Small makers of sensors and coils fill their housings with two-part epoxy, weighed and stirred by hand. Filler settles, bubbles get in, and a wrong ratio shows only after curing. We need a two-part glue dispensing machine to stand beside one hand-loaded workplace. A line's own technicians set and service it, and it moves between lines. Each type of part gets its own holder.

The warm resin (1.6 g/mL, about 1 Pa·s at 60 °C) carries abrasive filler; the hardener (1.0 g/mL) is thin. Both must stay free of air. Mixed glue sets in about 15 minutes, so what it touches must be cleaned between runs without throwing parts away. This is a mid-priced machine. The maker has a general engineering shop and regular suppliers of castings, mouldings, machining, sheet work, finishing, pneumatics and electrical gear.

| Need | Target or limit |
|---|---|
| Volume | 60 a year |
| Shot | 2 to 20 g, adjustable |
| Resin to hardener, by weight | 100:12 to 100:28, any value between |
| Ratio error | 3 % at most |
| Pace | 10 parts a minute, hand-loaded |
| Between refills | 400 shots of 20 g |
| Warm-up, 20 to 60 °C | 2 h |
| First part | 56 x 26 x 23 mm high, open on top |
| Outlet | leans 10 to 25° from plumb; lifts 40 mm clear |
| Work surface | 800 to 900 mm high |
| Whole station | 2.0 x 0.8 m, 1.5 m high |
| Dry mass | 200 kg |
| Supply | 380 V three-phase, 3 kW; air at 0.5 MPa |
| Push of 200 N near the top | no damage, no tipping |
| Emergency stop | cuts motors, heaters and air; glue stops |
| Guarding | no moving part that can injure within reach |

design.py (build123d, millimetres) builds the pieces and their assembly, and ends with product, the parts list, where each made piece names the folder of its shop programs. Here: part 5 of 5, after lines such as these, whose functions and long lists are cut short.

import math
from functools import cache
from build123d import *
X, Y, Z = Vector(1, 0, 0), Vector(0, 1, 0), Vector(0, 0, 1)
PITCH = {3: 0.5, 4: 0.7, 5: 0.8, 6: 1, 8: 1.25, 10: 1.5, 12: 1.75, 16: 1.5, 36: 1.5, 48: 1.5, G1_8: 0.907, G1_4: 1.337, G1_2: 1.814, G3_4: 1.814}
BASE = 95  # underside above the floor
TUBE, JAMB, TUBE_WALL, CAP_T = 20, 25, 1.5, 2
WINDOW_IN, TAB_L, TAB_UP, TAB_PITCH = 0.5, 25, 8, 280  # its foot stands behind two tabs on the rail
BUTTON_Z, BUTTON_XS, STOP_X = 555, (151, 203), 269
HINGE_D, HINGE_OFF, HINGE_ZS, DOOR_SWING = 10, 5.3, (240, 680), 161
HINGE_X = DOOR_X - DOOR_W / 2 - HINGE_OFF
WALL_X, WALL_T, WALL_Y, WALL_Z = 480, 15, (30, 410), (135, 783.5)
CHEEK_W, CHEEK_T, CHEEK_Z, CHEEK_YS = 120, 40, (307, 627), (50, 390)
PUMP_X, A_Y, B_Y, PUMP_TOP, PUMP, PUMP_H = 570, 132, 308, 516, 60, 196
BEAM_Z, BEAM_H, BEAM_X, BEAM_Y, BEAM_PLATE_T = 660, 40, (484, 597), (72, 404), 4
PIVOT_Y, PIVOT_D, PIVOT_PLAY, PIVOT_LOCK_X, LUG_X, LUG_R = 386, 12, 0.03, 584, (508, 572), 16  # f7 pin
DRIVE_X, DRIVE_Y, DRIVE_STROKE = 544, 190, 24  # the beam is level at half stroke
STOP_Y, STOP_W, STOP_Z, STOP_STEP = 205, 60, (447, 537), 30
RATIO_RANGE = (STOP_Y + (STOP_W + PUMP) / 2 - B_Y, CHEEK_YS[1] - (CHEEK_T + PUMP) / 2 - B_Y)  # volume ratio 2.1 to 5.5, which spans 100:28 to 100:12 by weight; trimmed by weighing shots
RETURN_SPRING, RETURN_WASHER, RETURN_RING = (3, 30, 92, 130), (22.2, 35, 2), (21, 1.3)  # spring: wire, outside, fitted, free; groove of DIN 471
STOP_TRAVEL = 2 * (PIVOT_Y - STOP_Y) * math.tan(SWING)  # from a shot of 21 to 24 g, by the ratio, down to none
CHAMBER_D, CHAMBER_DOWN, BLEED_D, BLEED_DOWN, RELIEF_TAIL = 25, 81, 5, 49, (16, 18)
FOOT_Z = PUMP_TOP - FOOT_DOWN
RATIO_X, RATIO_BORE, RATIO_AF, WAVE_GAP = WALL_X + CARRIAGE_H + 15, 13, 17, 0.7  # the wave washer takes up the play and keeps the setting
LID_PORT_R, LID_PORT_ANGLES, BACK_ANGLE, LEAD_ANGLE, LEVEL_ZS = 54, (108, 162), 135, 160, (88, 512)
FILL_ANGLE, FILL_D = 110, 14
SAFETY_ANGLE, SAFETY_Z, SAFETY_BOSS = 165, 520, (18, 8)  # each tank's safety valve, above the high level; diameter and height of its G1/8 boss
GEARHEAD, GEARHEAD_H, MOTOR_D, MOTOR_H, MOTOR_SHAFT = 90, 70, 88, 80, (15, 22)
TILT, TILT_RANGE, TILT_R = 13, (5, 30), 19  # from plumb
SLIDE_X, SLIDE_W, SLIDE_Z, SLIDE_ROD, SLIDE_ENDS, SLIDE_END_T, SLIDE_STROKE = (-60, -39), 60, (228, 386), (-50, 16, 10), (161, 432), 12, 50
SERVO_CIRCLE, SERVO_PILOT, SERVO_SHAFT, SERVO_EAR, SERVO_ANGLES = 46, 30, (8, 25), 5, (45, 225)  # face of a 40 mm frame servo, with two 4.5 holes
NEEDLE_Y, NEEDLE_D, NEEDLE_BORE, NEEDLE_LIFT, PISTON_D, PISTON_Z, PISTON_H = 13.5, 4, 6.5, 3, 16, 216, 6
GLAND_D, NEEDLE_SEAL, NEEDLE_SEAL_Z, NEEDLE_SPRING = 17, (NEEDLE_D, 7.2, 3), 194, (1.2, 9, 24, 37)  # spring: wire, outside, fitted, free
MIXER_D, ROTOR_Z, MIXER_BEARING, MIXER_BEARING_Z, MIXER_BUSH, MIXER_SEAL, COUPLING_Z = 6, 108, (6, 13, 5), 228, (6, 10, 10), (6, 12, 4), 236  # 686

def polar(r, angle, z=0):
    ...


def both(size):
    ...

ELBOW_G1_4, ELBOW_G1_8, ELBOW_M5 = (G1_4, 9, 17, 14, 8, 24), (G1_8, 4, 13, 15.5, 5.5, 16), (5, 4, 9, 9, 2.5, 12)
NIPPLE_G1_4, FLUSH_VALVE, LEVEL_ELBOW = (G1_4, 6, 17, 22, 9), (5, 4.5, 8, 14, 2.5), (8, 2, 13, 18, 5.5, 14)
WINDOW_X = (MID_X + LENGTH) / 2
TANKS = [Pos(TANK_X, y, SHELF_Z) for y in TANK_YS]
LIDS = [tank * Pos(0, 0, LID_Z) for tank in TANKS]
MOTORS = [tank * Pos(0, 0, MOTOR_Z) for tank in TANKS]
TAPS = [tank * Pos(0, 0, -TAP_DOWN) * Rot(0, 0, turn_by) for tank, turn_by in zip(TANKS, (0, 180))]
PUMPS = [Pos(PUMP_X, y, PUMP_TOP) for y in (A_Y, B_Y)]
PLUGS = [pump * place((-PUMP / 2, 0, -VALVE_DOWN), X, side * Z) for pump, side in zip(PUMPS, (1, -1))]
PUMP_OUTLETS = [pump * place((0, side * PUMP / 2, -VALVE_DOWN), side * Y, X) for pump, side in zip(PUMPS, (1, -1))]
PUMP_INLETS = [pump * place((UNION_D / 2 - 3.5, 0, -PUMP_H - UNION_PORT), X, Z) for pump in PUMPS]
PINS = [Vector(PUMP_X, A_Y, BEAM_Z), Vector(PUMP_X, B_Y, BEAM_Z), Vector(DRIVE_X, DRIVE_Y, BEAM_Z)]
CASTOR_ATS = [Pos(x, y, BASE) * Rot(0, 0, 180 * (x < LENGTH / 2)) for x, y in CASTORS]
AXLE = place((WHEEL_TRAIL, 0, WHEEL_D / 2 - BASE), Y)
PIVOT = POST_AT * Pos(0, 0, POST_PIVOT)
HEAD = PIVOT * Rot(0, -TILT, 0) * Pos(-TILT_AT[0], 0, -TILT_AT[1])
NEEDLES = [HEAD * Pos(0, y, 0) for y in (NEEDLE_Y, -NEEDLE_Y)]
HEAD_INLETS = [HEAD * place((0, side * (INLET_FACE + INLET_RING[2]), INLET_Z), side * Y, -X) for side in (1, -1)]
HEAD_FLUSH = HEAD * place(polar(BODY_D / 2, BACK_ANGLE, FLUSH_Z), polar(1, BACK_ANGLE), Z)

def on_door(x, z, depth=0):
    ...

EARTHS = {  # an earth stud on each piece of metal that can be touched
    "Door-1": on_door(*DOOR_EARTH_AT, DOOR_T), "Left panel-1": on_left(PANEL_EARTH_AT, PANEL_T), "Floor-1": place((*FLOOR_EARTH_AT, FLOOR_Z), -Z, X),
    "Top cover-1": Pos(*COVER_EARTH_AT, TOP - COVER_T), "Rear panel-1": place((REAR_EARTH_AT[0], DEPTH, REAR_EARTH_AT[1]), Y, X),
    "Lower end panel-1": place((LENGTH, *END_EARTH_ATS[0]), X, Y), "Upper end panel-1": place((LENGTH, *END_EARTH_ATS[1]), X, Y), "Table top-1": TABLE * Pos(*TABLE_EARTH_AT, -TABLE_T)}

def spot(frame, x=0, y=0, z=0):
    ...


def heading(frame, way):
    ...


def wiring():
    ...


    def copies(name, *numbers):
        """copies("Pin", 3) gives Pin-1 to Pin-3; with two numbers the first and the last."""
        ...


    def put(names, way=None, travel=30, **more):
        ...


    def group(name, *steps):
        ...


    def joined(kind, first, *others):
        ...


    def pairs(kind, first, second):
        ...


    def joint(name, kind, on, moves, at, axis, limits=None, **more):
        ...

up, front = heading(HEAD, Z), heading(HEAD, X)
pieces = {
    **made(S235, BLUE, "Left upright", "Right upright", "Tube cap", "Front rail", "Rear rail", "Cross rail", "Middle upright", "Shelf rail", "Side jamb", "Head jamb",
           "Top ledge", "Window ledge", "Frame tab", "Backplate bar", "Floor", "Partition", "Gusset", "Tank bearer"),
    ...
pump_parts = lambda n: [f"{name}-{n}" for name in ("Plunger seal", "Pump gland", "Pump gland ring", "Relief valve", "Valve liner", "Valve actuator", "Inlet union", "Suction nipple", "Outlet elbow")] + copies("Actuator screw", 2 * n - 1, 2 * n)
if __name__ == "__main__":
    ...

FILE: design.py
    bodies = {
        "frame": ["Floor-1"],
        "door": ["Door-1", *copies("Hinge socket half", 2), *copies("Door magnet", 2), "Touch panel-1", "Touch panel clamp-1", *copies("Button", 2), "Shot cap-1", "Reset cap-1", *copies("Button nut", 2),
                 "Stop button body-1", "Stop button contacts-1", "Bonding stud-1", "Bonding nut-1"],
        "stop button": ["Stop button head-1"],
        "drive": ["Drive cylinder rod-1", "Drive eye-1"],
        "beam": ["Beam-1", "Pivot pin-1", "Pivot set screw-1", "Drive pin-1", "Roller-5", "Beam plate-1", *copies("Beam plate screw", 3), "Stop pad-1"],
        "plunger A": ["Resin plunger-1", "Plunger pin-1", "Roller-1", "Roller-3"],
        "pump B": [*copies("Ratio carriage", 2), "Pump saddle-1", *copies("Saddle washer", 4), *copies("Saddle screw", 4), *copies("Hardener pump screw", 4), "Hardener pump body-1", "Hardener sleeve-1",
                   "Plunger spring-1", *pump_parts(2)],
        "plunger B": ["Hardener plunger-1", "Plunger washer-1", "Plunger circlip-1", "Plunger pin-2", "Roller-2", "Roller-4"],
        "ratio screw": ["Ratio screw-1", "Ratio screw nut-1", "Wave washer-1"],
        "shot screw": ["Shot screw-1"],
        "tilt": ["Tilt bracket-1", "Head slide-1", "Slide check valve-1", *copies("Head slide screw", 4)],
        "head": ["Head slide rods-1", "Head carrier-1", *copies("Carrier screw", 2), "Head packer-1", "Wire clamp-1", *copies("Air block screw", 4), "Air block-1", "Air elbow-1", "Motor plate-1", "Mixer servo-1",
                 *copies("Servo screw", 2), *copies("Servo nut", 2), *copies("Motor plate screw", 2), "Mixer bearing outer ring-1", "Bore snap ring-1", "Fluid body-1", *copies("Fluid body screw", 2), "Mixer bush-1", "Mixer seal-1", "Chamber ring-1", "Mixing cone-1", "Chamber nut-1",
                 "Dispensing needle-1", *copies("Needle gland", 2), *copies("Needle seal", 4), *copies("Gland ring", 2), *copies("Needle spring", 2), *copies("Needle seat", 2),
                 *copies("Inlet seal", 2), "Inlet nipple-1", "Inlet elbow-1", "Flush check valve-1"],
        "mixer": ["Mixer servo shaft-1", "Mixer coupling-1", "Mixer set screw-1", "Mixer bearing inner ring-1", *copies("Shaft snap ring", 2), "Mixer shaft-1", "Mixer rotor-1"],
    }
    joints = [
        joint("drive", "slide", "frame", "drive", PINS[2], -Z, both(DRIVE_STROKE)),
        joint("beam", "hinge", "frame", "beam", (DRIVE_X, PIVOT_Y, BEAM_Z), X),
        joint("plunger A", "slide", "frame", "plunger A", PINS[0], -Z),
        joint("ratio", "slide", "frame", "pump B", (WALL_X + 10, B_Y, FOOT_Z), Y),
        joint("plunger B", "slide", "pump B", "plunger B", PINS[1], -Z),
        joint("ratio screw", "hinge", "frame", "ratio screw", (RATIO_X, CHEEK_YS[1] + 15, FOOT_Z), -Y, [360 * v / PITCH[12] for v in RATIO_RANGE], holds_by=["Wave washer-1", "Pivot cheek-1"]),
        joint("shot", "screw", "frame", "shot screw", (PUMP_X, STOP_Y, STOP_Z[1]), Z, (0, 360 * STOP_TRAVEL / PITCH[16]), pitch=PITCH[16], holds_by=["Shot lock nut-1", "Shot screw-1"], after={"drive": -DRIVE_STROKE / 2}),
        joint("head tilt", "hinge", "frame", "tilt", spot(PIVOT), -Y, [angle - TILT for angle in TILT_RANGE], holds_by=["Tilt bracket-1", "Post-1"], after={"head slide": SLIDE_STROKE}),
        joint("head slide", "slide", "tilt", "head", spot(HEAD, SLIDE_ROD[0], 0, SLIDE_Z[0]), up, (0, SLIDE_STROKE)),
        joint("mixer", "hinge", "head", "mixer", spot(HEAD, 0, 0, MIXER_BEARING_Z), -up),
        joint("door", "hinge", "frame", "door", (HINGE_X, -HINGE_OFF, HINGE_ZS[0]), -Z, (0, DOOR_SWING), lifts_off=True, holds_by=["Door magnet-1", "Head jamb-2"]),
        joint("stop button", "slide", "door", "stop button", spot(on_door(STOP_X, BUTTON_Z)), Y, (0, 6)),
    ]
    drives = [
        {"joint": "drive", "by": ["Drive cylinder-1", "Drive cylinder rod-1"], "rated": 2500, "peak": 2500, "speed": 60},
        {"joint": "head slide", "by": ["Head slide-1", "Head slide rods-1"], "rated": 72, "peak": 72, "speed": 150, "brake": True},  # at 3 bar; without air the end lock and the check valve hold it
        {"joint": "mixer", "by": ["Mixer servo-1", "Mixer servo shaft-1"], "rated": 0.32, "peak": 0.95, "speed": 18000},
    ]
    for n, side in ((1, "A"), (2, "B")):
        bodies[f"valve {side}"] = [f"Valve plug-{n}", f"Valve actuator shaft-{n}", f"Plug ring-{n}", f"Plug end ring-{n}"]
        bodies[f"needle {side}"] = [f"Valve needle-{n}", f"Piston ring-{n}"]
        bodies[f"stirrer {side}"] = [f"Stirrer shaft-{n}", f"Inner spacer-{n}", f"Stirrer coupling-{n}", f"Gearmotor shaft-{n}", *copies("Stirrer blade", 2 * n - 1, 2 * n),
                                     *(f"{name}-{k}" for name in ("Stirrer bearing inner ring", "Coupling set screw") for k in (n, n + 2))]
        bodies[f"tap {side}"] = [f"Outlet valve handle-{n}"]
        joints += [
            joint(f"valve {side}", "hinge", ("frame", "pump B")[n - 1], f"valve {side}", spot(PLUGS[n - 1], 0, 0, PUMP / 2), (-X, X)[n - 1], (0, 90)),
            joint(f"needle {side}", "slide", "head", f"needle {side}", spot(NEEDLES[n - 1], 0, 0, PISTON_Z), up, (0, NEEDLE_LIFT)),
            joint(f"stirrer {side}", "hinge", "frame", f"stirrer {side}", spot(LIDS[n - 1]), Z),
            joint(f"tap {side}", "hinge", "frame", f"tap {side}", spot(TAPS[n - 1]), heading(TAPS[n - 1], -X), (0, 90), holds_by=[f"Outlet valve-{n}", f"Outlet valve handle-{n}"]),
        ]
        drives += [
            {"joint": f"valve {side}", "by": [f"Valve actuator-{n}", f"Valve actuator shaft-{n}"], "rated": 3, "peak": 3, "speed": 600},
            {"joint": f"needle {side}", "by": ["Air block-1", f"Valve needle-{n}"], "rated": 90, "peak": 90, "speed": 60},  # air on the piston, before the spring
            {"joint": f"stirrer {side}", "by": [f"Gearmotor-{n}", f"Gearmotor shaft-{n}"], "rated": 5.5, "peak": 8, "speed": 300},
        ]
    for n, at in enumerate(CASTOR_ATS, 1):
        bodies[f"castor {n}"], bodies[f"wheel {n}"] = [f"Castor fork-{n}"], [f"Castor wheel-{n}"]
        joints += [joint(f"castor {n}", "hinge", "frame", f"castor {n}", spot(at, 0, 0, -15), Z), joint(f"wheel {n}", "hinge", f"castor {n}", f"wheel {n}", spot(at * AXLE), Y)]

    gear_on_rails = {"Mounting rail-1": ["Breaker-1", "Contactor-1", "Safety relay-1", "Power supply-1", "Fuses-1", "Servo drive-1"],
                     "Mounting rail-2": ["PLC-1", "Temperature module-1", *copies("Heater relay", 4)], "Short mounting rail-1": ["Inlet terminals-1", "Terminals-1", "Motor relays-1"]}
    uprights = copies("Left upright", 2) + copies("Right upright", 2)
    joins = [
        *pairs("weld", copies("Tube cap", 6), uprights + copies("Shelf rail", 2)),
        *(j for k in (1, 2) for j in joined("weld", f"Front rail-{k}", "Left upright-1", "Right upright-1", "Middle upright-1") + joined("weld", f"Rear rail-{k}", "Left upright-2", "Right upright-2", "Middle upright-2")),
        *(j for k in (1, 2) for j in joined("weld", f"Cross rail-{k}", "Left upright-1", "Left upright-2") + joined("weld", f"Cross rail-{k + 2}", "Right upright-1", "Right upright-2")),
        *joined("weld", "Cross rail-5", "Front rail-2", "Rear rail-2"),
        *(j for k in (1, 2) for j in joined("weld", f"Shelf rail-{k}", f"Right upright-{k}", "Cross rail-6", "Cross rail-7", f"Gusset-{k}") + joined("weld", f"Gusset-{k}", f"Right upright-{k}")),
        *(j for k in (1, 2) for j in joined("weld", f"Tank bearer-{k}", "Cross rail-6", "Cross rail-7") + joined("weld", f"Backplate bar-{k}", "Left upright-2", "Middle upright-2")),
        *(j for k in (1, 2) for j in joined("weld", f"Head jamb-{k}", "Side jamb-1", "Side jamb-2", f"Front rail-{k}")),
        *pairs("weld", copies("Side jamb", 2) + copies("Window ledge", 2), ["Left upright-1", "Middle upright-1", "Middle upright-1", "Right upright-1"]),
        *pairs("weld", copies("Top ledge", 4), ["Cross rail-2", "Cross rail-5", "Cross rail-5", "Cross rail-4"]),
        *joined("weld", "Floor-1", "Front rail-1", "Rear rail-1", "Cross rail-1", "Cross rail-3"),
        *(j for k in (1, 2) for j in joined("weld", f"Outrigger-{k}", "Front rail-1", "Rear rail-1")),
        *joined("weld", "End outrigger-1", "Outrigger-2", "Cross rail-3"),
        *joined("weld", "Partition-1", "Floor-1", "Middle upright-1", "Middle upright-2", "Cross rail-5"),
        *joined("weld", "Side jamb-1", *copies("Hinge pin half", 2)),
        *joined("weld", "Window ledge-2", "Guard nut-1"),
        *joined("weld", "Front rail-1", *copies("Frame tab", 2)),
        *joined("weld", "Side jamb-2", "Frame tab-3"),
        *joined("weld", "Door-1", *copies("Hinge socket half", 2)),
        *joined("glue", "Door-1", *copies("Door magnet", 2)),
        *pairs("weld", EARTHS, copies("Bonding stud", len(EARTHS))),
        *joined("snap", "Hole plug-1", "Rear panel-1"),
        *joined("press", "Lower end panel-1", *copies("Panel stud", 6)),
        *joined("press", "Upper end panel-1", *copies("Panel stud", 7, 10)),
        *joined("clamp", "Touch panel clamp-1", "Touch panel-1"),
        *joined("press", "Top cover-1", *copies("Cover stud", 4)),
        *joined("press", "Partition-1", "Earth stud-1", *copies("Air unit nut", 6)),
        *joined("press", "Backplate-1", *copies("Board standoff", 4), *copies("Mounting rail nut", 6)),
        *joined("glue", "Top window-1", *copies("Window stud", 4)),
        *joined("glue", "Front window-1", *copies("Magnetic tape", 2)),
        *pairs("magnet", copies("Magnetic tape", 2), copies("Window ledge", 2)),
        *([name, rail, "snap"] for rail, names in gear_on_rails.items() for name in names),
        *joined("press", "Pivot cheek-1", *copies("Pivot bush", 2)),
        # The three cross pins slip in by hand; the floors of their tracks or holes and the beam plate shut them in.
        *pairs("glue", copies("Valve liner", 2), ["Resin pump body-1", "Hardener pump body-1"]),  # retaining compound, which heat frees
        *pairs("clamp", copies("Level switch", 4), copies("Level elbow", 4)),
        *joined("weld", "Table top-1", *copies("Long table rail", 2), *copies("Short table rail", 2)),
        *pairs("weld", copies("Table leg", 4) * 2, [f"Long table rail-{k}" for k in (1, 1, 2, 2)] + [f"Short table rail-{k}" for k in (1, 2, 1, 2)]),
        *joined("rests", "Workpiece-1", "Fixture-1"),
        *joined("press", "Fluid body-1", "Mixer bush-1", "Mixer seal-1", *copies("Needle seat", 2)),
        *pairs("press", ["Mixer bearing outer ring-1", "Mixer bearing inner ring-1", "Needle seal-3", "Needle seal-4"], ["Air block-1", "Mixer shaft-1", "Needle gland-1", "Needle gland-2"]),
    ]
    for n in (1, 2):
        joins += [
            *joined("weld", f"Tank shell-{n}", f"Tank bottom-{n}", f"Tank flange-{n}", *copies("Level elbow", 2 * n - 1, 2 * n), f"Fill coupling-{n}", f"Safety valve boss-{n}", f"Tank earth stud-{n}"),
            *joined("weld", f"Tank bottom-{n}", f"Tank boss-{n}"),
            *joined("glue", f"Tank shell-{n}", f"Heater mat-{n}"),
            *joined("weld", f"Tank lid-{n}", *copies("Motor pillar", 4 * n - 3, 4 * n), f"Coupling sleeve-{n}"),
            *joined("weld", f"Stirrer shaft-{n}", *copies("Stirrer blade", 2 * n - 1, 2 * n)),
            *joined("press", f"Stirrer housing-{n}", f"Stirrer seal-{n}", f"Stirrer seal-{n + 2}", f"Stirrer bearing outer ring-{n}", f"Stirrer bearing outer ring-{n + 2}"),
        ]

    def pump_steps(n, name, side, *plunger_steps):
        return [
            put(f"{name} pump body-1"), put(f"Valve liner-{n}", -X, 60), put(f"{name} sleeve-1", Z, 60),
            group(f"pump gland {n}", put(f"Pump gland-{n}"), put(f"Plunger seal-{n}", -Z), put(f"Pump gland ring-{n}", in_place="opened")), put(f"@pump gland {n}", Z, 40), *plunger_steps,
            group(f"plug {n}", put(f"Valve plug-{n}"), put([f"Plug ring-{n}", f"Plug end ring-{n}"], in_place="opened")), put(f"@plug {n}", -X, 70),
            put([f"Valve actuator-{n}", f"Valve actuator shaft-{n}"], -X), put(copies("Actuator screw", 2 * n - 1, 2 * n), -X, 70),
            put(f"Outlet elbow-{n}", side * Y), put(f"Inlet union-{n}", -Z), put([f"Suction nipple-{n}", f"Relief valve-{n}"], X)]

    def tank_steps(n):
        four, two = lambda name: copies(name, 4 * n - 3, 4 * n), lambda name: copies(name, 2 * n - 1, 2 * n)
        bearing = lambda k: put([f"Stirrer bearing outer ring-{k}", f"Stirrer bearing inner ring-{k}"], Z, 60)
        return [
            group(f"tank {n}", put(f"Tank bottom-{n}"), put(f"Tank boss-{n}", -Z), put(f"Tank shell-{n}", Z), put(f"Tank flange-{n}", Z),
                  put(two("Level elbow"), polar(1, BACK_ANGLE)), put(f"Fill coupling-{n}", polar(1, FILL_ANGLE)), put(f"Tank earth stud-{n}", polar(1, LEAD_ANGLE)),
                  put(f"Safety valve boss-{n}", polar(1, SAFETY_ANGLE)), put(f"Safety valve-{n}", polar(1, SAFETY_ANGLE)),
                  put(f"Bonding nut-{len(EARTHS) + n}", polar(1, LEAD_ANGLE)), put(f"Heater mat-{n}", polar(1, BACK_ANGLE), 80),
                  put(f"Level switch-{2 * n - 1}", Z), put(f"Level switch-{2 * n}", -Z), put(f"Lid ring-{n}", Z)),
            put(f"@tank {n}", Z, 130), put(f"Tank nut-{n}", -Z, 110), put([f"Outlet valve-{n}", f"Outlet valve handle-{n}"], -Z),
            group(f"lid {n}", put(f"Tank lid-{n}"), put(four("Motor pillar"), Z), put(f"Coupling sleeve-{n}", Z),
                  group(f"housing {n}", put(f"Stirrer housing-{n}"), put(f"Stirrer seal-{n}", Z, 60), put(f"Stirrer seal-{n + 2}", Z, 55), bearing(n), put(f"Bearing spacer-{n}", Z, 40), put(f"Housing washer-{n}", Z)),
                  put(f"@housing {n}", -Z), put(two("Lid elbow"), Z),
                  group(f"stirrer {n}", put(f"Stirrer shaft-{n}"), put(f"Stirrer blade-{2 * n - 1}", X), put(f"Stirrer blade-{2 * n}", -X)),
                  put(f"@stirrer {n}", -Z, 90), put(f"Inner spacer-{n}", Z, 60), bearing(n + 2), put(f"Stirrer snap ring-{n}", in_place="opened"),
                  put(f"Stirrer coupling-{n}", Z), put(f"Coupling set screw-{n}", X),
                  put([f"Gearmotor-{n}", f"Gearmotor shaft-{n}"], Z), put(four("Gearmotor screw"), Z, 170), put(f"Coupling set screw-{n + 2}", X)),
            put(f"@lid {n}", Z, 560), put(four("Lid screw"), Z, 20)]

    def earth_steps(name):
        k, way = list(EARTHS).index(name) + 1, heading(EARTHS[name], -Z)
        return put(f"Bonding stud-{k}", way), put(f"Bonding nut-{k}", way, 12)

    # Screws and glands in the metering unit, the stirrers and the head go in with medium threadlocker, pipe threads with sealant.
    order = [
        # the welded cabinet
        put("Floor-1"), put(["Front rail-1"], -Y), put("Rear rail-1", Y), put("Cross rail-1", -X), put("Cross rail-3", X), put(uprights, Z, 60),
        put(copies("Middle upright", 2), Z), group("partition", put("Partition-1"), put(copies("Air unit nut", 6), X, 12)), put("@partition", X), put(["Front rail-2", "Rear rail-2"], Z), put(["Cross rail-2", "Cross rail-4", "Cross rail-5"], Z),
        put(copies("Side jamb", 2), -Y), put(copies("Head jamb", 2), -Y), put(copies("Top ledge", 4), Z), put(copies("Window ledge", 2), -Y), put("Guard nut-1", Y), put(copies("Backplate bar", 2), Y),
        put(copies("Frame tab", 3), -Y),
        put(copies("Shelf rail", 2), X), put(copies("Cross rail", 6, 7), Z), put(copies("Tank bearer", 2), Z), put("Gusset-1", -Y), put("Gusset-2", Y),
        put(copies("Tube cap", 4), Z), put(copies("Tube cap", 5, 6), X), put(copies("Outrigger", 2), -Z), put("End outrigger-1", -Z), put("Earth stud-1", X, 20), *earth_steps("Floor-1"),
        group("door", put("Door-1"), *earth_steps("Door-1"), *(put([f"Hinge pin half-{k}", f"Hinge socket half-{k}"], -X) for k in (1, 2)), put(copies("Door magnet", 2), Y)), put("@door", -Y),
        *(put([f"Castor plate-{k}", f"Castor fork-{k}", f"Castor wheel-{k}"], -Z) for k in (1, 2, 3, 4)), put(copies("Castor screw", 16), Z),
        put(copies("Support foot", 4), -Z, 40), put(copies("Support foot nut", 4), Z),
        # the door's fittings
        put("Touch panel-1", -Y, 40), put("Touch panel clamp-1", Y, 40),
        put(["Button-1", "Shot cap-1"], -Y, 40), put(["Button-2", "Reset cap-1"], -Y, 40), put(copies("Button nut", 2), Y, 40),
        put(["Stop button body-1", "Stop button head-1"], -Y), put("Stop button contacts-1", Y),
        # air and vacuum
        put(copies("Grommet", 3), -X, 12), put("Earth nut-1", -X), put(["Valve island-1", "Air filter-1", "Feed regulator-1"], -X), put(copies("Valve island screw", 2) + copies("Air unit screw", 4), -X, 40),
        put("Vacuum pump-1", Z), put(copies("Vacuum pump screw", 4), -Z), put(copies("Vacuum valve", 2), Z), put(copies("Catch pot", 2), Z),
        put([*copies("Recirculation valve", 2), "Earth bar-1"], Z), put(copies("Recirculation screw", 4) + copies("Earth bar screw", 2), -Z), put(copies("Pressure sensor", 2), Z),
        # the metering unit, built on a bench
        group("meter", put("Pump wall-1"), put(copies("Wall leg", 2), -X), put(copies("Wall screw", 4), -X, 60),
              *(put([f"Ratio rail-{k}", f"Ratio carriage-{k}"], X) for k in (1, 2)), put(copies("Ratio rail washer", 6), -X), put(copies("Ratio rail screw", 6), -X), put("Pump foot-1", X), put(copies("Pump foot screw", 4), -X),
              group("pivot cheek", put("Pivot cheek-1"), put("Pivot bush-1", -X), put("Pivot bush-2", X)), put("@pivot cheek", X, 130), put("Front cheek-1", X), put(copies("Cheek screw", 4), -X, 80),
              group("shot stop", put("Stop block-1"), put("Shot lock nut-1", Z), put("Shot screw-1", Z, 60)), put("@shot stop", X), put(copies("Stop block screw", 4), -X, 40),
              put("Pump saddle-1", X, 100), put(copies("Saddle washer", 4), X), put(copies("Saddle screw", 4), X, 50),
              put("Wave washer-1", path=[[0, -40, 0], [110, 0, 0]]), put("Ratio screw nut-1", path=[[0, -32, 0], [110, 0, 0]]), put("Ratio screw-1", Y, 140),
              group("pump A", *pump_steps(1, "Resin", 1, put("Resin plunger-1", Z, 80)), put("Pump heater-1", Y, 70)), put("@pump A", X, 120), put(copies("Resin pump screw", 4), X, 70),
              group("pump B", *pump_steps(2, "Hardener", -1, put("Plunger spring-1", Z),
                                          group("plunger", put("Hardener plunger-1"), put("Plunger circlip-1", in_place="opened"), put("Plunger washer-1", -Z, 180)), put("@plunger", Z, 180))),
              put("@pump B", X, 120), put(copies("Hardener pump screw", 4), X, 100),
              group("beam", put("Beam-1"), put("Stop pad-1", -Z), put(copies("Roller", 2), X, 90)), put("@beam", Z, 50), put("Pivot pin-1", X, 120), put("Pivot set screw-1", Y),
              group("cylinder", put(["Drive cylinder-1", "Drive cylinder rod-1", "Stroke sensor-1"]), put("Drive eye-1", -Z), put("Roller-5", X), put(copies("Cylinder elbow", 2), Y)),
              put("@cylinder", Z, 50), put("Cylinder packer-1", Z, 100), put(copies("Cylinder screw", 4), -X, 60),
              put([*copies("Plunger pin", 2), "Drive pin-1"], X, 90), put(copies("Roller", 3, 4), X, 60), put("Beam plate-1", X), put(copies("Beam plate screw", 3), X),
              put("Hood-1", Z, 110), put(copies("Hood screw", 2), Z)),
        put("@meter", path=[[24, 0, 0], [0, 0, 730]]), put(copies("Leg screw", 2), -Z), put(copies("Tie screw", 2), -X),
        # controls and panels
        group("controls", put("Backplate-1"), put(copies("Board standoff", 4) + copies("Mounting rail nut", 6), Y), put([*copies("Mounting rail", 2), "Short mounting rail-1"], -Y), put(copies("Mounting rail screw", 6), -Y),
              put([name for names in gear_on_rails.values() for name in names], -Y), put("Driver board-1", -Y), put(copies("Board screw", 4), -Y)),
        put("@controls", Y, 160), put(copies("Backplate screw", 4), Y),
        group("left panel", put("Left panel-1"), *earth_steps("Left panel-1"), put(["Main switch handle-1", "Cord gland-1", "Air inlet-1", "Pedal socket-1"], -X),
              put(["Main switch-1", "Cord gland nut-1", *copies("Bulkhead nut", 2), "Fan-1"], X), put(copies("Fan screw", 4), -X, 40), put(copies("Fan nut", 4), X)),
        put("@left panel", -X, 80), put(copies("Panel screw", 6), -X),
        put("Shelf-1", Z),
        group("lower panel", put("Lower end panel-1"), *earth_steps("Lower end panel-1"), put(copies("Panel stud", 6), X, 40), put(copies("Grommet", 4, 7), X, 12)), put("@lower panel", X, 260),
        group("upper panel", put("Upper end panel-1"), *earth_steps("Upper end panel-1"), put(copies("Panel stud", 7, 10), X, 40), put(copies("Grommet", 8, 9), X, 12)), put("@upper panel", X, 260),
        put(copies("Shelf screw", 8), Z),
        put("Support foot-5", -Z, 40), put("Support foot nut-5", Z),  # the lower end panel slides in over their place
        put("Solvent bracket-1", -X, 12), put(copies("Panel nut", 10), -X, 12),
        group("solvent", put("Solvent pot-1"), put(["Solvent valve-1", "Pot check valve-1"], -Y)), put("@solvent", X, 100), put(copies("Solvent pot screw", 2), Y),
        put("Vent-1", Z, 40), put("Vent nut-1", -Z), put("Guard switch-1", Y), put("Guard lock nut-1", Y),
        group("cover", put("Top cover-1"), *earth_steps("Top cover-1"), put(copies("Cover stud", 4), Z), put(["Tower base-1", "Tower buzzer-1", "Tower white lamp-1", "Tower green lamp-1", "Tower red lamp-1"], Z), put("Tower nut-1", -Z)),
        put("@cover", Z), put(copies("Cover nut", 4), path=[[0, 0, -22], [0, 340, 0]]),
        group("top window", put("Top window-1"), put(copies("Window stud", 4), -Z)), put("@top window", Z), put(copies("Window nut", 4), path=[[0, 0, -12], [0, 340, 0]]),
        group("rear panel", put("Rear panel-1"), *earth_steps("Rear panel-1"), put("Hole plug-1", Y, 12)), put("@rear panel", Y), put(copies("Panel screw", 7, 12), Y),
        group("window", put("Front window-1"), put(copies("Magnetic tape", 2), Y)), put("@window", turn={"at": [WINDOW_X, WINDOW_IN, BASE + TUBE], "axis": list(X), "angle": 2}, path=[[0, 0, 12], [0, -40, 0]]),
        *tank_steps(1), *tank_steps(2),
        # table and head
        group("table", put("Table top-1"), put(copies("Long table rail", 2), -Z), put(copies("Short table rail", 2), -Z), put(copies("Table leg", 4), -Z), *earth_steps("Table top-1"),
              put("Post foot-1", Z), put("Post-1", Z), put("Post screw-1", -Z, 70), put("Hose guide-1", polar(1, BACK_ANGLE)), put("Fixture-1", Z), put(copies("Fixture screw", 2), Z), put("Workpiece-1", Z)),
        put("@table", X, 200),
        group("head", put("Fluid body-1"), put("Mixer bush-1", up), put("Mixer seal-1", -up), put(copies("Needle seat", 2), up, 60), put(copies("Needle seal", 2), up),
              *(step for n in (1, 2) for step in (
                  group(f"gland {n}", put(f"Needle gland-{n}"), put(f"Needle seal-{n + 2}", up), put(f"Gland ring-{n}", in_place="opened")), put(f"@gland {n}", up),
                  group(f"needle {n}", put(f"Valve needle-{n}"), put(f"Piston ring-{n}", in_place="opened")), put(f"@needle {n}", up, 60))),
              put(copies("Needle spring", 2), up), put("Air block-1", up, 50), put(copies("Fluid body screw", 2), up, 70),
              group("spindle", put("Mixer shaft-1"), put("Shaft snap ring-1", in_place="opened"), put(["Mixer bearing outer ring-1", "Mixer bearing inner ring-1"], up), put("Shaft snap ring-2", in_place="opened")),
              put("@spindle", up, 130), put("Bore snap ring-1", in_place="opened"),
              group("servo", put(["Mixer servo-1", "Mixer servo shaft-1"]), put("Motor plate-1", -up),
                    *(put(f"Servo nut-{k}", heading(HEAD, polar(1, angle))) for k, angle in enumerate(SERVO_ANGLES, 1)), put(copies("Servo screw", 2), -up), put("Mixer coupling-1", -up), put("Mixer set screw-1", front)),
              put("@servo", up, 40), put(copies("Motor plate screw", 2), -up, 120),
              put("Mixer rotor-1", -up), put("Chamber ring-1", in_place="opened"), put("Mixing cone-1", -up, 70), put("Chamber nut-1", -up, 100), put("Dispensing needle-1", -up),
              put("Inlet seal-1", Y), put(["Inlet nipple-1", "Air elbow-1"], Y), put("Inlet seal-2", -Y), put("Inlet elbow-1", -Y), put("Flush check valve-1", heading(HEAD_FLUSH, Z)),
              put("Head packer-1", -front), put("Head carrier-1", -front), put(copies("Air block screw", 4), -front), put("Wire clamp-1", Y),
              put(["Head slide-1", "Head slide rods-1"], -front), put("Slide check valve-1", Y), put(copies("Carrier screw", 2), -front), put("Tilt bracket-1", -front), put(copies("Head slide screw", 4), -front)),
        put("@head", Y, 80), put("Tilt washer-1", Y), put("Tilt clamp screw-1", Y, 40),
    ]

    def flow(bar, start, end, name, opened, shut, bore):
        return {"of": "epoxy", "bar": bar, "in": list(start), "out": list(end), "open": {name: opened}, "shut": {name: shut}, "bore": bore}

    flows = []
    for n, side in enumerate("AB"):
        chamber = spot(PUMPS[n], 0, 0, -CHAMBER_DOWN - 1.5)
        flows += [
            flow(2, spot(TANKS[n], 0, 0, -20), spot(TAPS[n], 0, 33), f"tap {side}", 0, 90, 10),
            flow(2, spot(PUMP_INLETS[n], 0, 0, NIPPLE_G1_4[3] - 2), chamber, f"valve {side}", 0, 90, 8),
            flow(30, chamber, spot(PUMP_OUTLETS[n], ELBOW_G1_4[5] - 2, 0, ELBOW_G1_4[3]), f"valve {side}", 90, 0, 6),
            flow(30, spot(HEAD_INLETS[n], 0, 0, 10), spot(HEAD, 0, 0, 2), f"needle {side}", NEEDLE_LIFT, 0, 1.5)]

    product = {
        "name": "Two-part glue dispensing machine",
        "yearly": 60,
        "pieces": pieces,
        "bodies": bodies,
        "joins": joins,
        "joints": joints,
        "drives": drives,
        "tools": [{"on": "Dispensing needle-1", "at": list(spot(HEAD)), "payload_kg": 0.02}],
        "loops": [{"between": pair, "type": "slot", "at": list(at), "axis": list(X), "along": list(Y)} for pair, at in zip((["beam", "plunger A"], ["beam", "plunger B"], ["drive", "beam"]), PINS)],
        "couples": [{"follows": "ratio", "drive": "ratio screw", "ratio": PITCH[12] / 360, "between": ["Pump saddle-1", "Ratio screw-1"]}],
        "stops": [{"joint": "drive", "at": DRIVE_STROKE / 2, "between": ["Stop pad-1", "Shot screw-1"]},
                  {"joint": "shot", "at": 360 * STOP_TRAVEL / PITCH[16], "between": ["Stop pad-1", "Shot screw-1"]},
                  *({"joint": "ratio screw", "at": 360 * v / PITCH[12], "between": ["Hardener pump body-1", stop]} for v, stop in zip(RATIO_RANGE, ("Stop block-1", "Pivot cheek-1"))),
                  *({"joint": "head tilt", "at": angle - TILT, "between": ["Tilt bracket-1", "Post-1"]} for angle in TILT_RANGE)],
        "springs": [{"copy": f"Needle spring-{n}", "from": [f"needle {side}", list(spot(at, 0, 0, PISTON_Z + PISTON_H))], "to": ["head", list(spot(at, 0, 0, PISTON_Z + PISTON_H + NEEDLE_SPRING[2]))]}
                    for n, side, at in zip((1, 2), "AB", NEEDLES)]
                   + [{"copy": "Plunger spring-1", "from": ["pump B", list(spot(PUMPS[1]))], "to": ["plunger B", list(spot(PUMPS[1], 0, 0, RETURN_SPRING[2]))]}],
        # 380 V 3N~, 16 A: cord, inlet terminals, main switch, breaker; all gear behind the door is finger-safe. The cord's earth core goes on to the earth terminals and the earth bar.
        #   Behind the contactor and a fuse each, 220 V to neutral:
        #   servo drive (fuse 4 A, 3.3 A peak): mixer servo by its power cable and its encoder cable;
        #   motor relays (6.3 A): two stirrer motors (0.4 A each) and the vacuum pump (1 A), a cable each with its earth core;
        #   four heater relays on three fuses (2 A): tank mats (0.7 A each), and pump heater (0.4 A, with earth core) with resin hose (0.7 A).
        # 24 V 5 A from the power supply (2 A): PLC, touch panel, temperature module, sensors, tower, fan, safety relay.
        #   PLC inputs: shot button, pedal socket, safety relay, servo alarm, and the switches of the plug valves (4), the head slide (2) and the levels (4); analogue: stroke and two pressures.
        #   A shot starts only with the head down, the plugs turned and both tanks over low level. It ends when the stroke sensor stands at the length taught for the shot screw,
        #   and counts as good if both pressures lay in their windows. Low level stops a tank's heater, high level its filling.
        #   18 outputs: driver board 11, tower 4, stirrers, vacuum pump, servo drive.
        # 24 V 1 A through the safety relay: contactor coil, dump valve, and driver board, which works the valve island by one cable.
        #   The stop button, and the guard switch that senses the window's magnet strip, open it until the reset button is pressed:
        #   motors and heaters drop, the air is dumped, the needles spring shut, and the head stays where it is.
        # Air 0.5 MPa: inlet, filter-regulator, eleven valves: drive cylinder, two actuators, two recirculation valves, head slide, needles, solvent valve, purge air, two vacuum valves.
        #   A flush is solvent and then air, through the same tube. The solvent pot stays charged behind its check valve, so no vapour comes back to the valve island.
        #   Each tank has its own catch pot and vacuum valve, which gives it 2 bar of dry air to feed its pump, or joins it to the vacuum pump to fill and degas it; that pump blows out by the vent.
        #   The feed's check valves shut the heated tanks in, so each has a safety valve of its own, set to 2.5 bar.
        "cables": wiring(),
        "order": order,
        "show": [
            {"move": {"drive": -DRIVE_STROKE / 2, "head slide": SLIDE_STROKE, "stirrer A": 180, "stirrer B": 180}, "seconds": 0.8},
            {"move": {"head tilt": 12, "stirrer A": 360, "stirrer B": 360}, "seconds": 0.6},
            {"move": {"head tilt": 0, "stirrer A": 540, "stirrer B": 540}, "seconds": 0.6},
            {"move": {"head slide": 0, "valve A": 90, "valve B": 90, "stirrer A": 720, "stirrer B": 720}, "seconds": 0.8},
            {"move": {"needle A": NEEDLE_LIFT, "needle B": NEEDLE_LIFT, "mixer": 360}, "seconds": 0.3},
            {"move": {"drive": DRIVE_STROKE / 2, "mixer": 2160, "stirrer A": 1080, "stirrer B": 1080}, "seconds": 1.4, "steady": True},
            {"move": {"needle A": 0, "needle B": 0, "valve A": 0, "valve B": 0}, "seconds": 0.4},
            {"move": {"drive": -DRIVE_STROKE / 2, "head slide": SLIDE_STROKE, "stirrer A": 1440, "stirrer B": 1440}, "seconds": 1.2},
        ],
        "spec": {"grams": 177000, "volts": 380, "watts": 3000, "flows": flows,
                 "work": [{"drive": "drive", "by": "fluid", "out": "plunger A", "travel": 30, "newtons": 1150, "rated": 2500}],
                 "loads": [{"in": "Resin pump body-1", "bar": 51}, {"in": "Hardener pump body-1", "bar": 51}, {"in": "Mixing cone-1", "bar": 40}, {"in": "Tank shell-1", "bar": 2.75},
                           {"on": "Gearmotor-1", "newtons": 200, "way": list(Y), "at": list(spot(MOTORS[0], 0, -MOTOR_D / 2, GEARHEAD_H + MOTOR_H / 2))}]},
    }
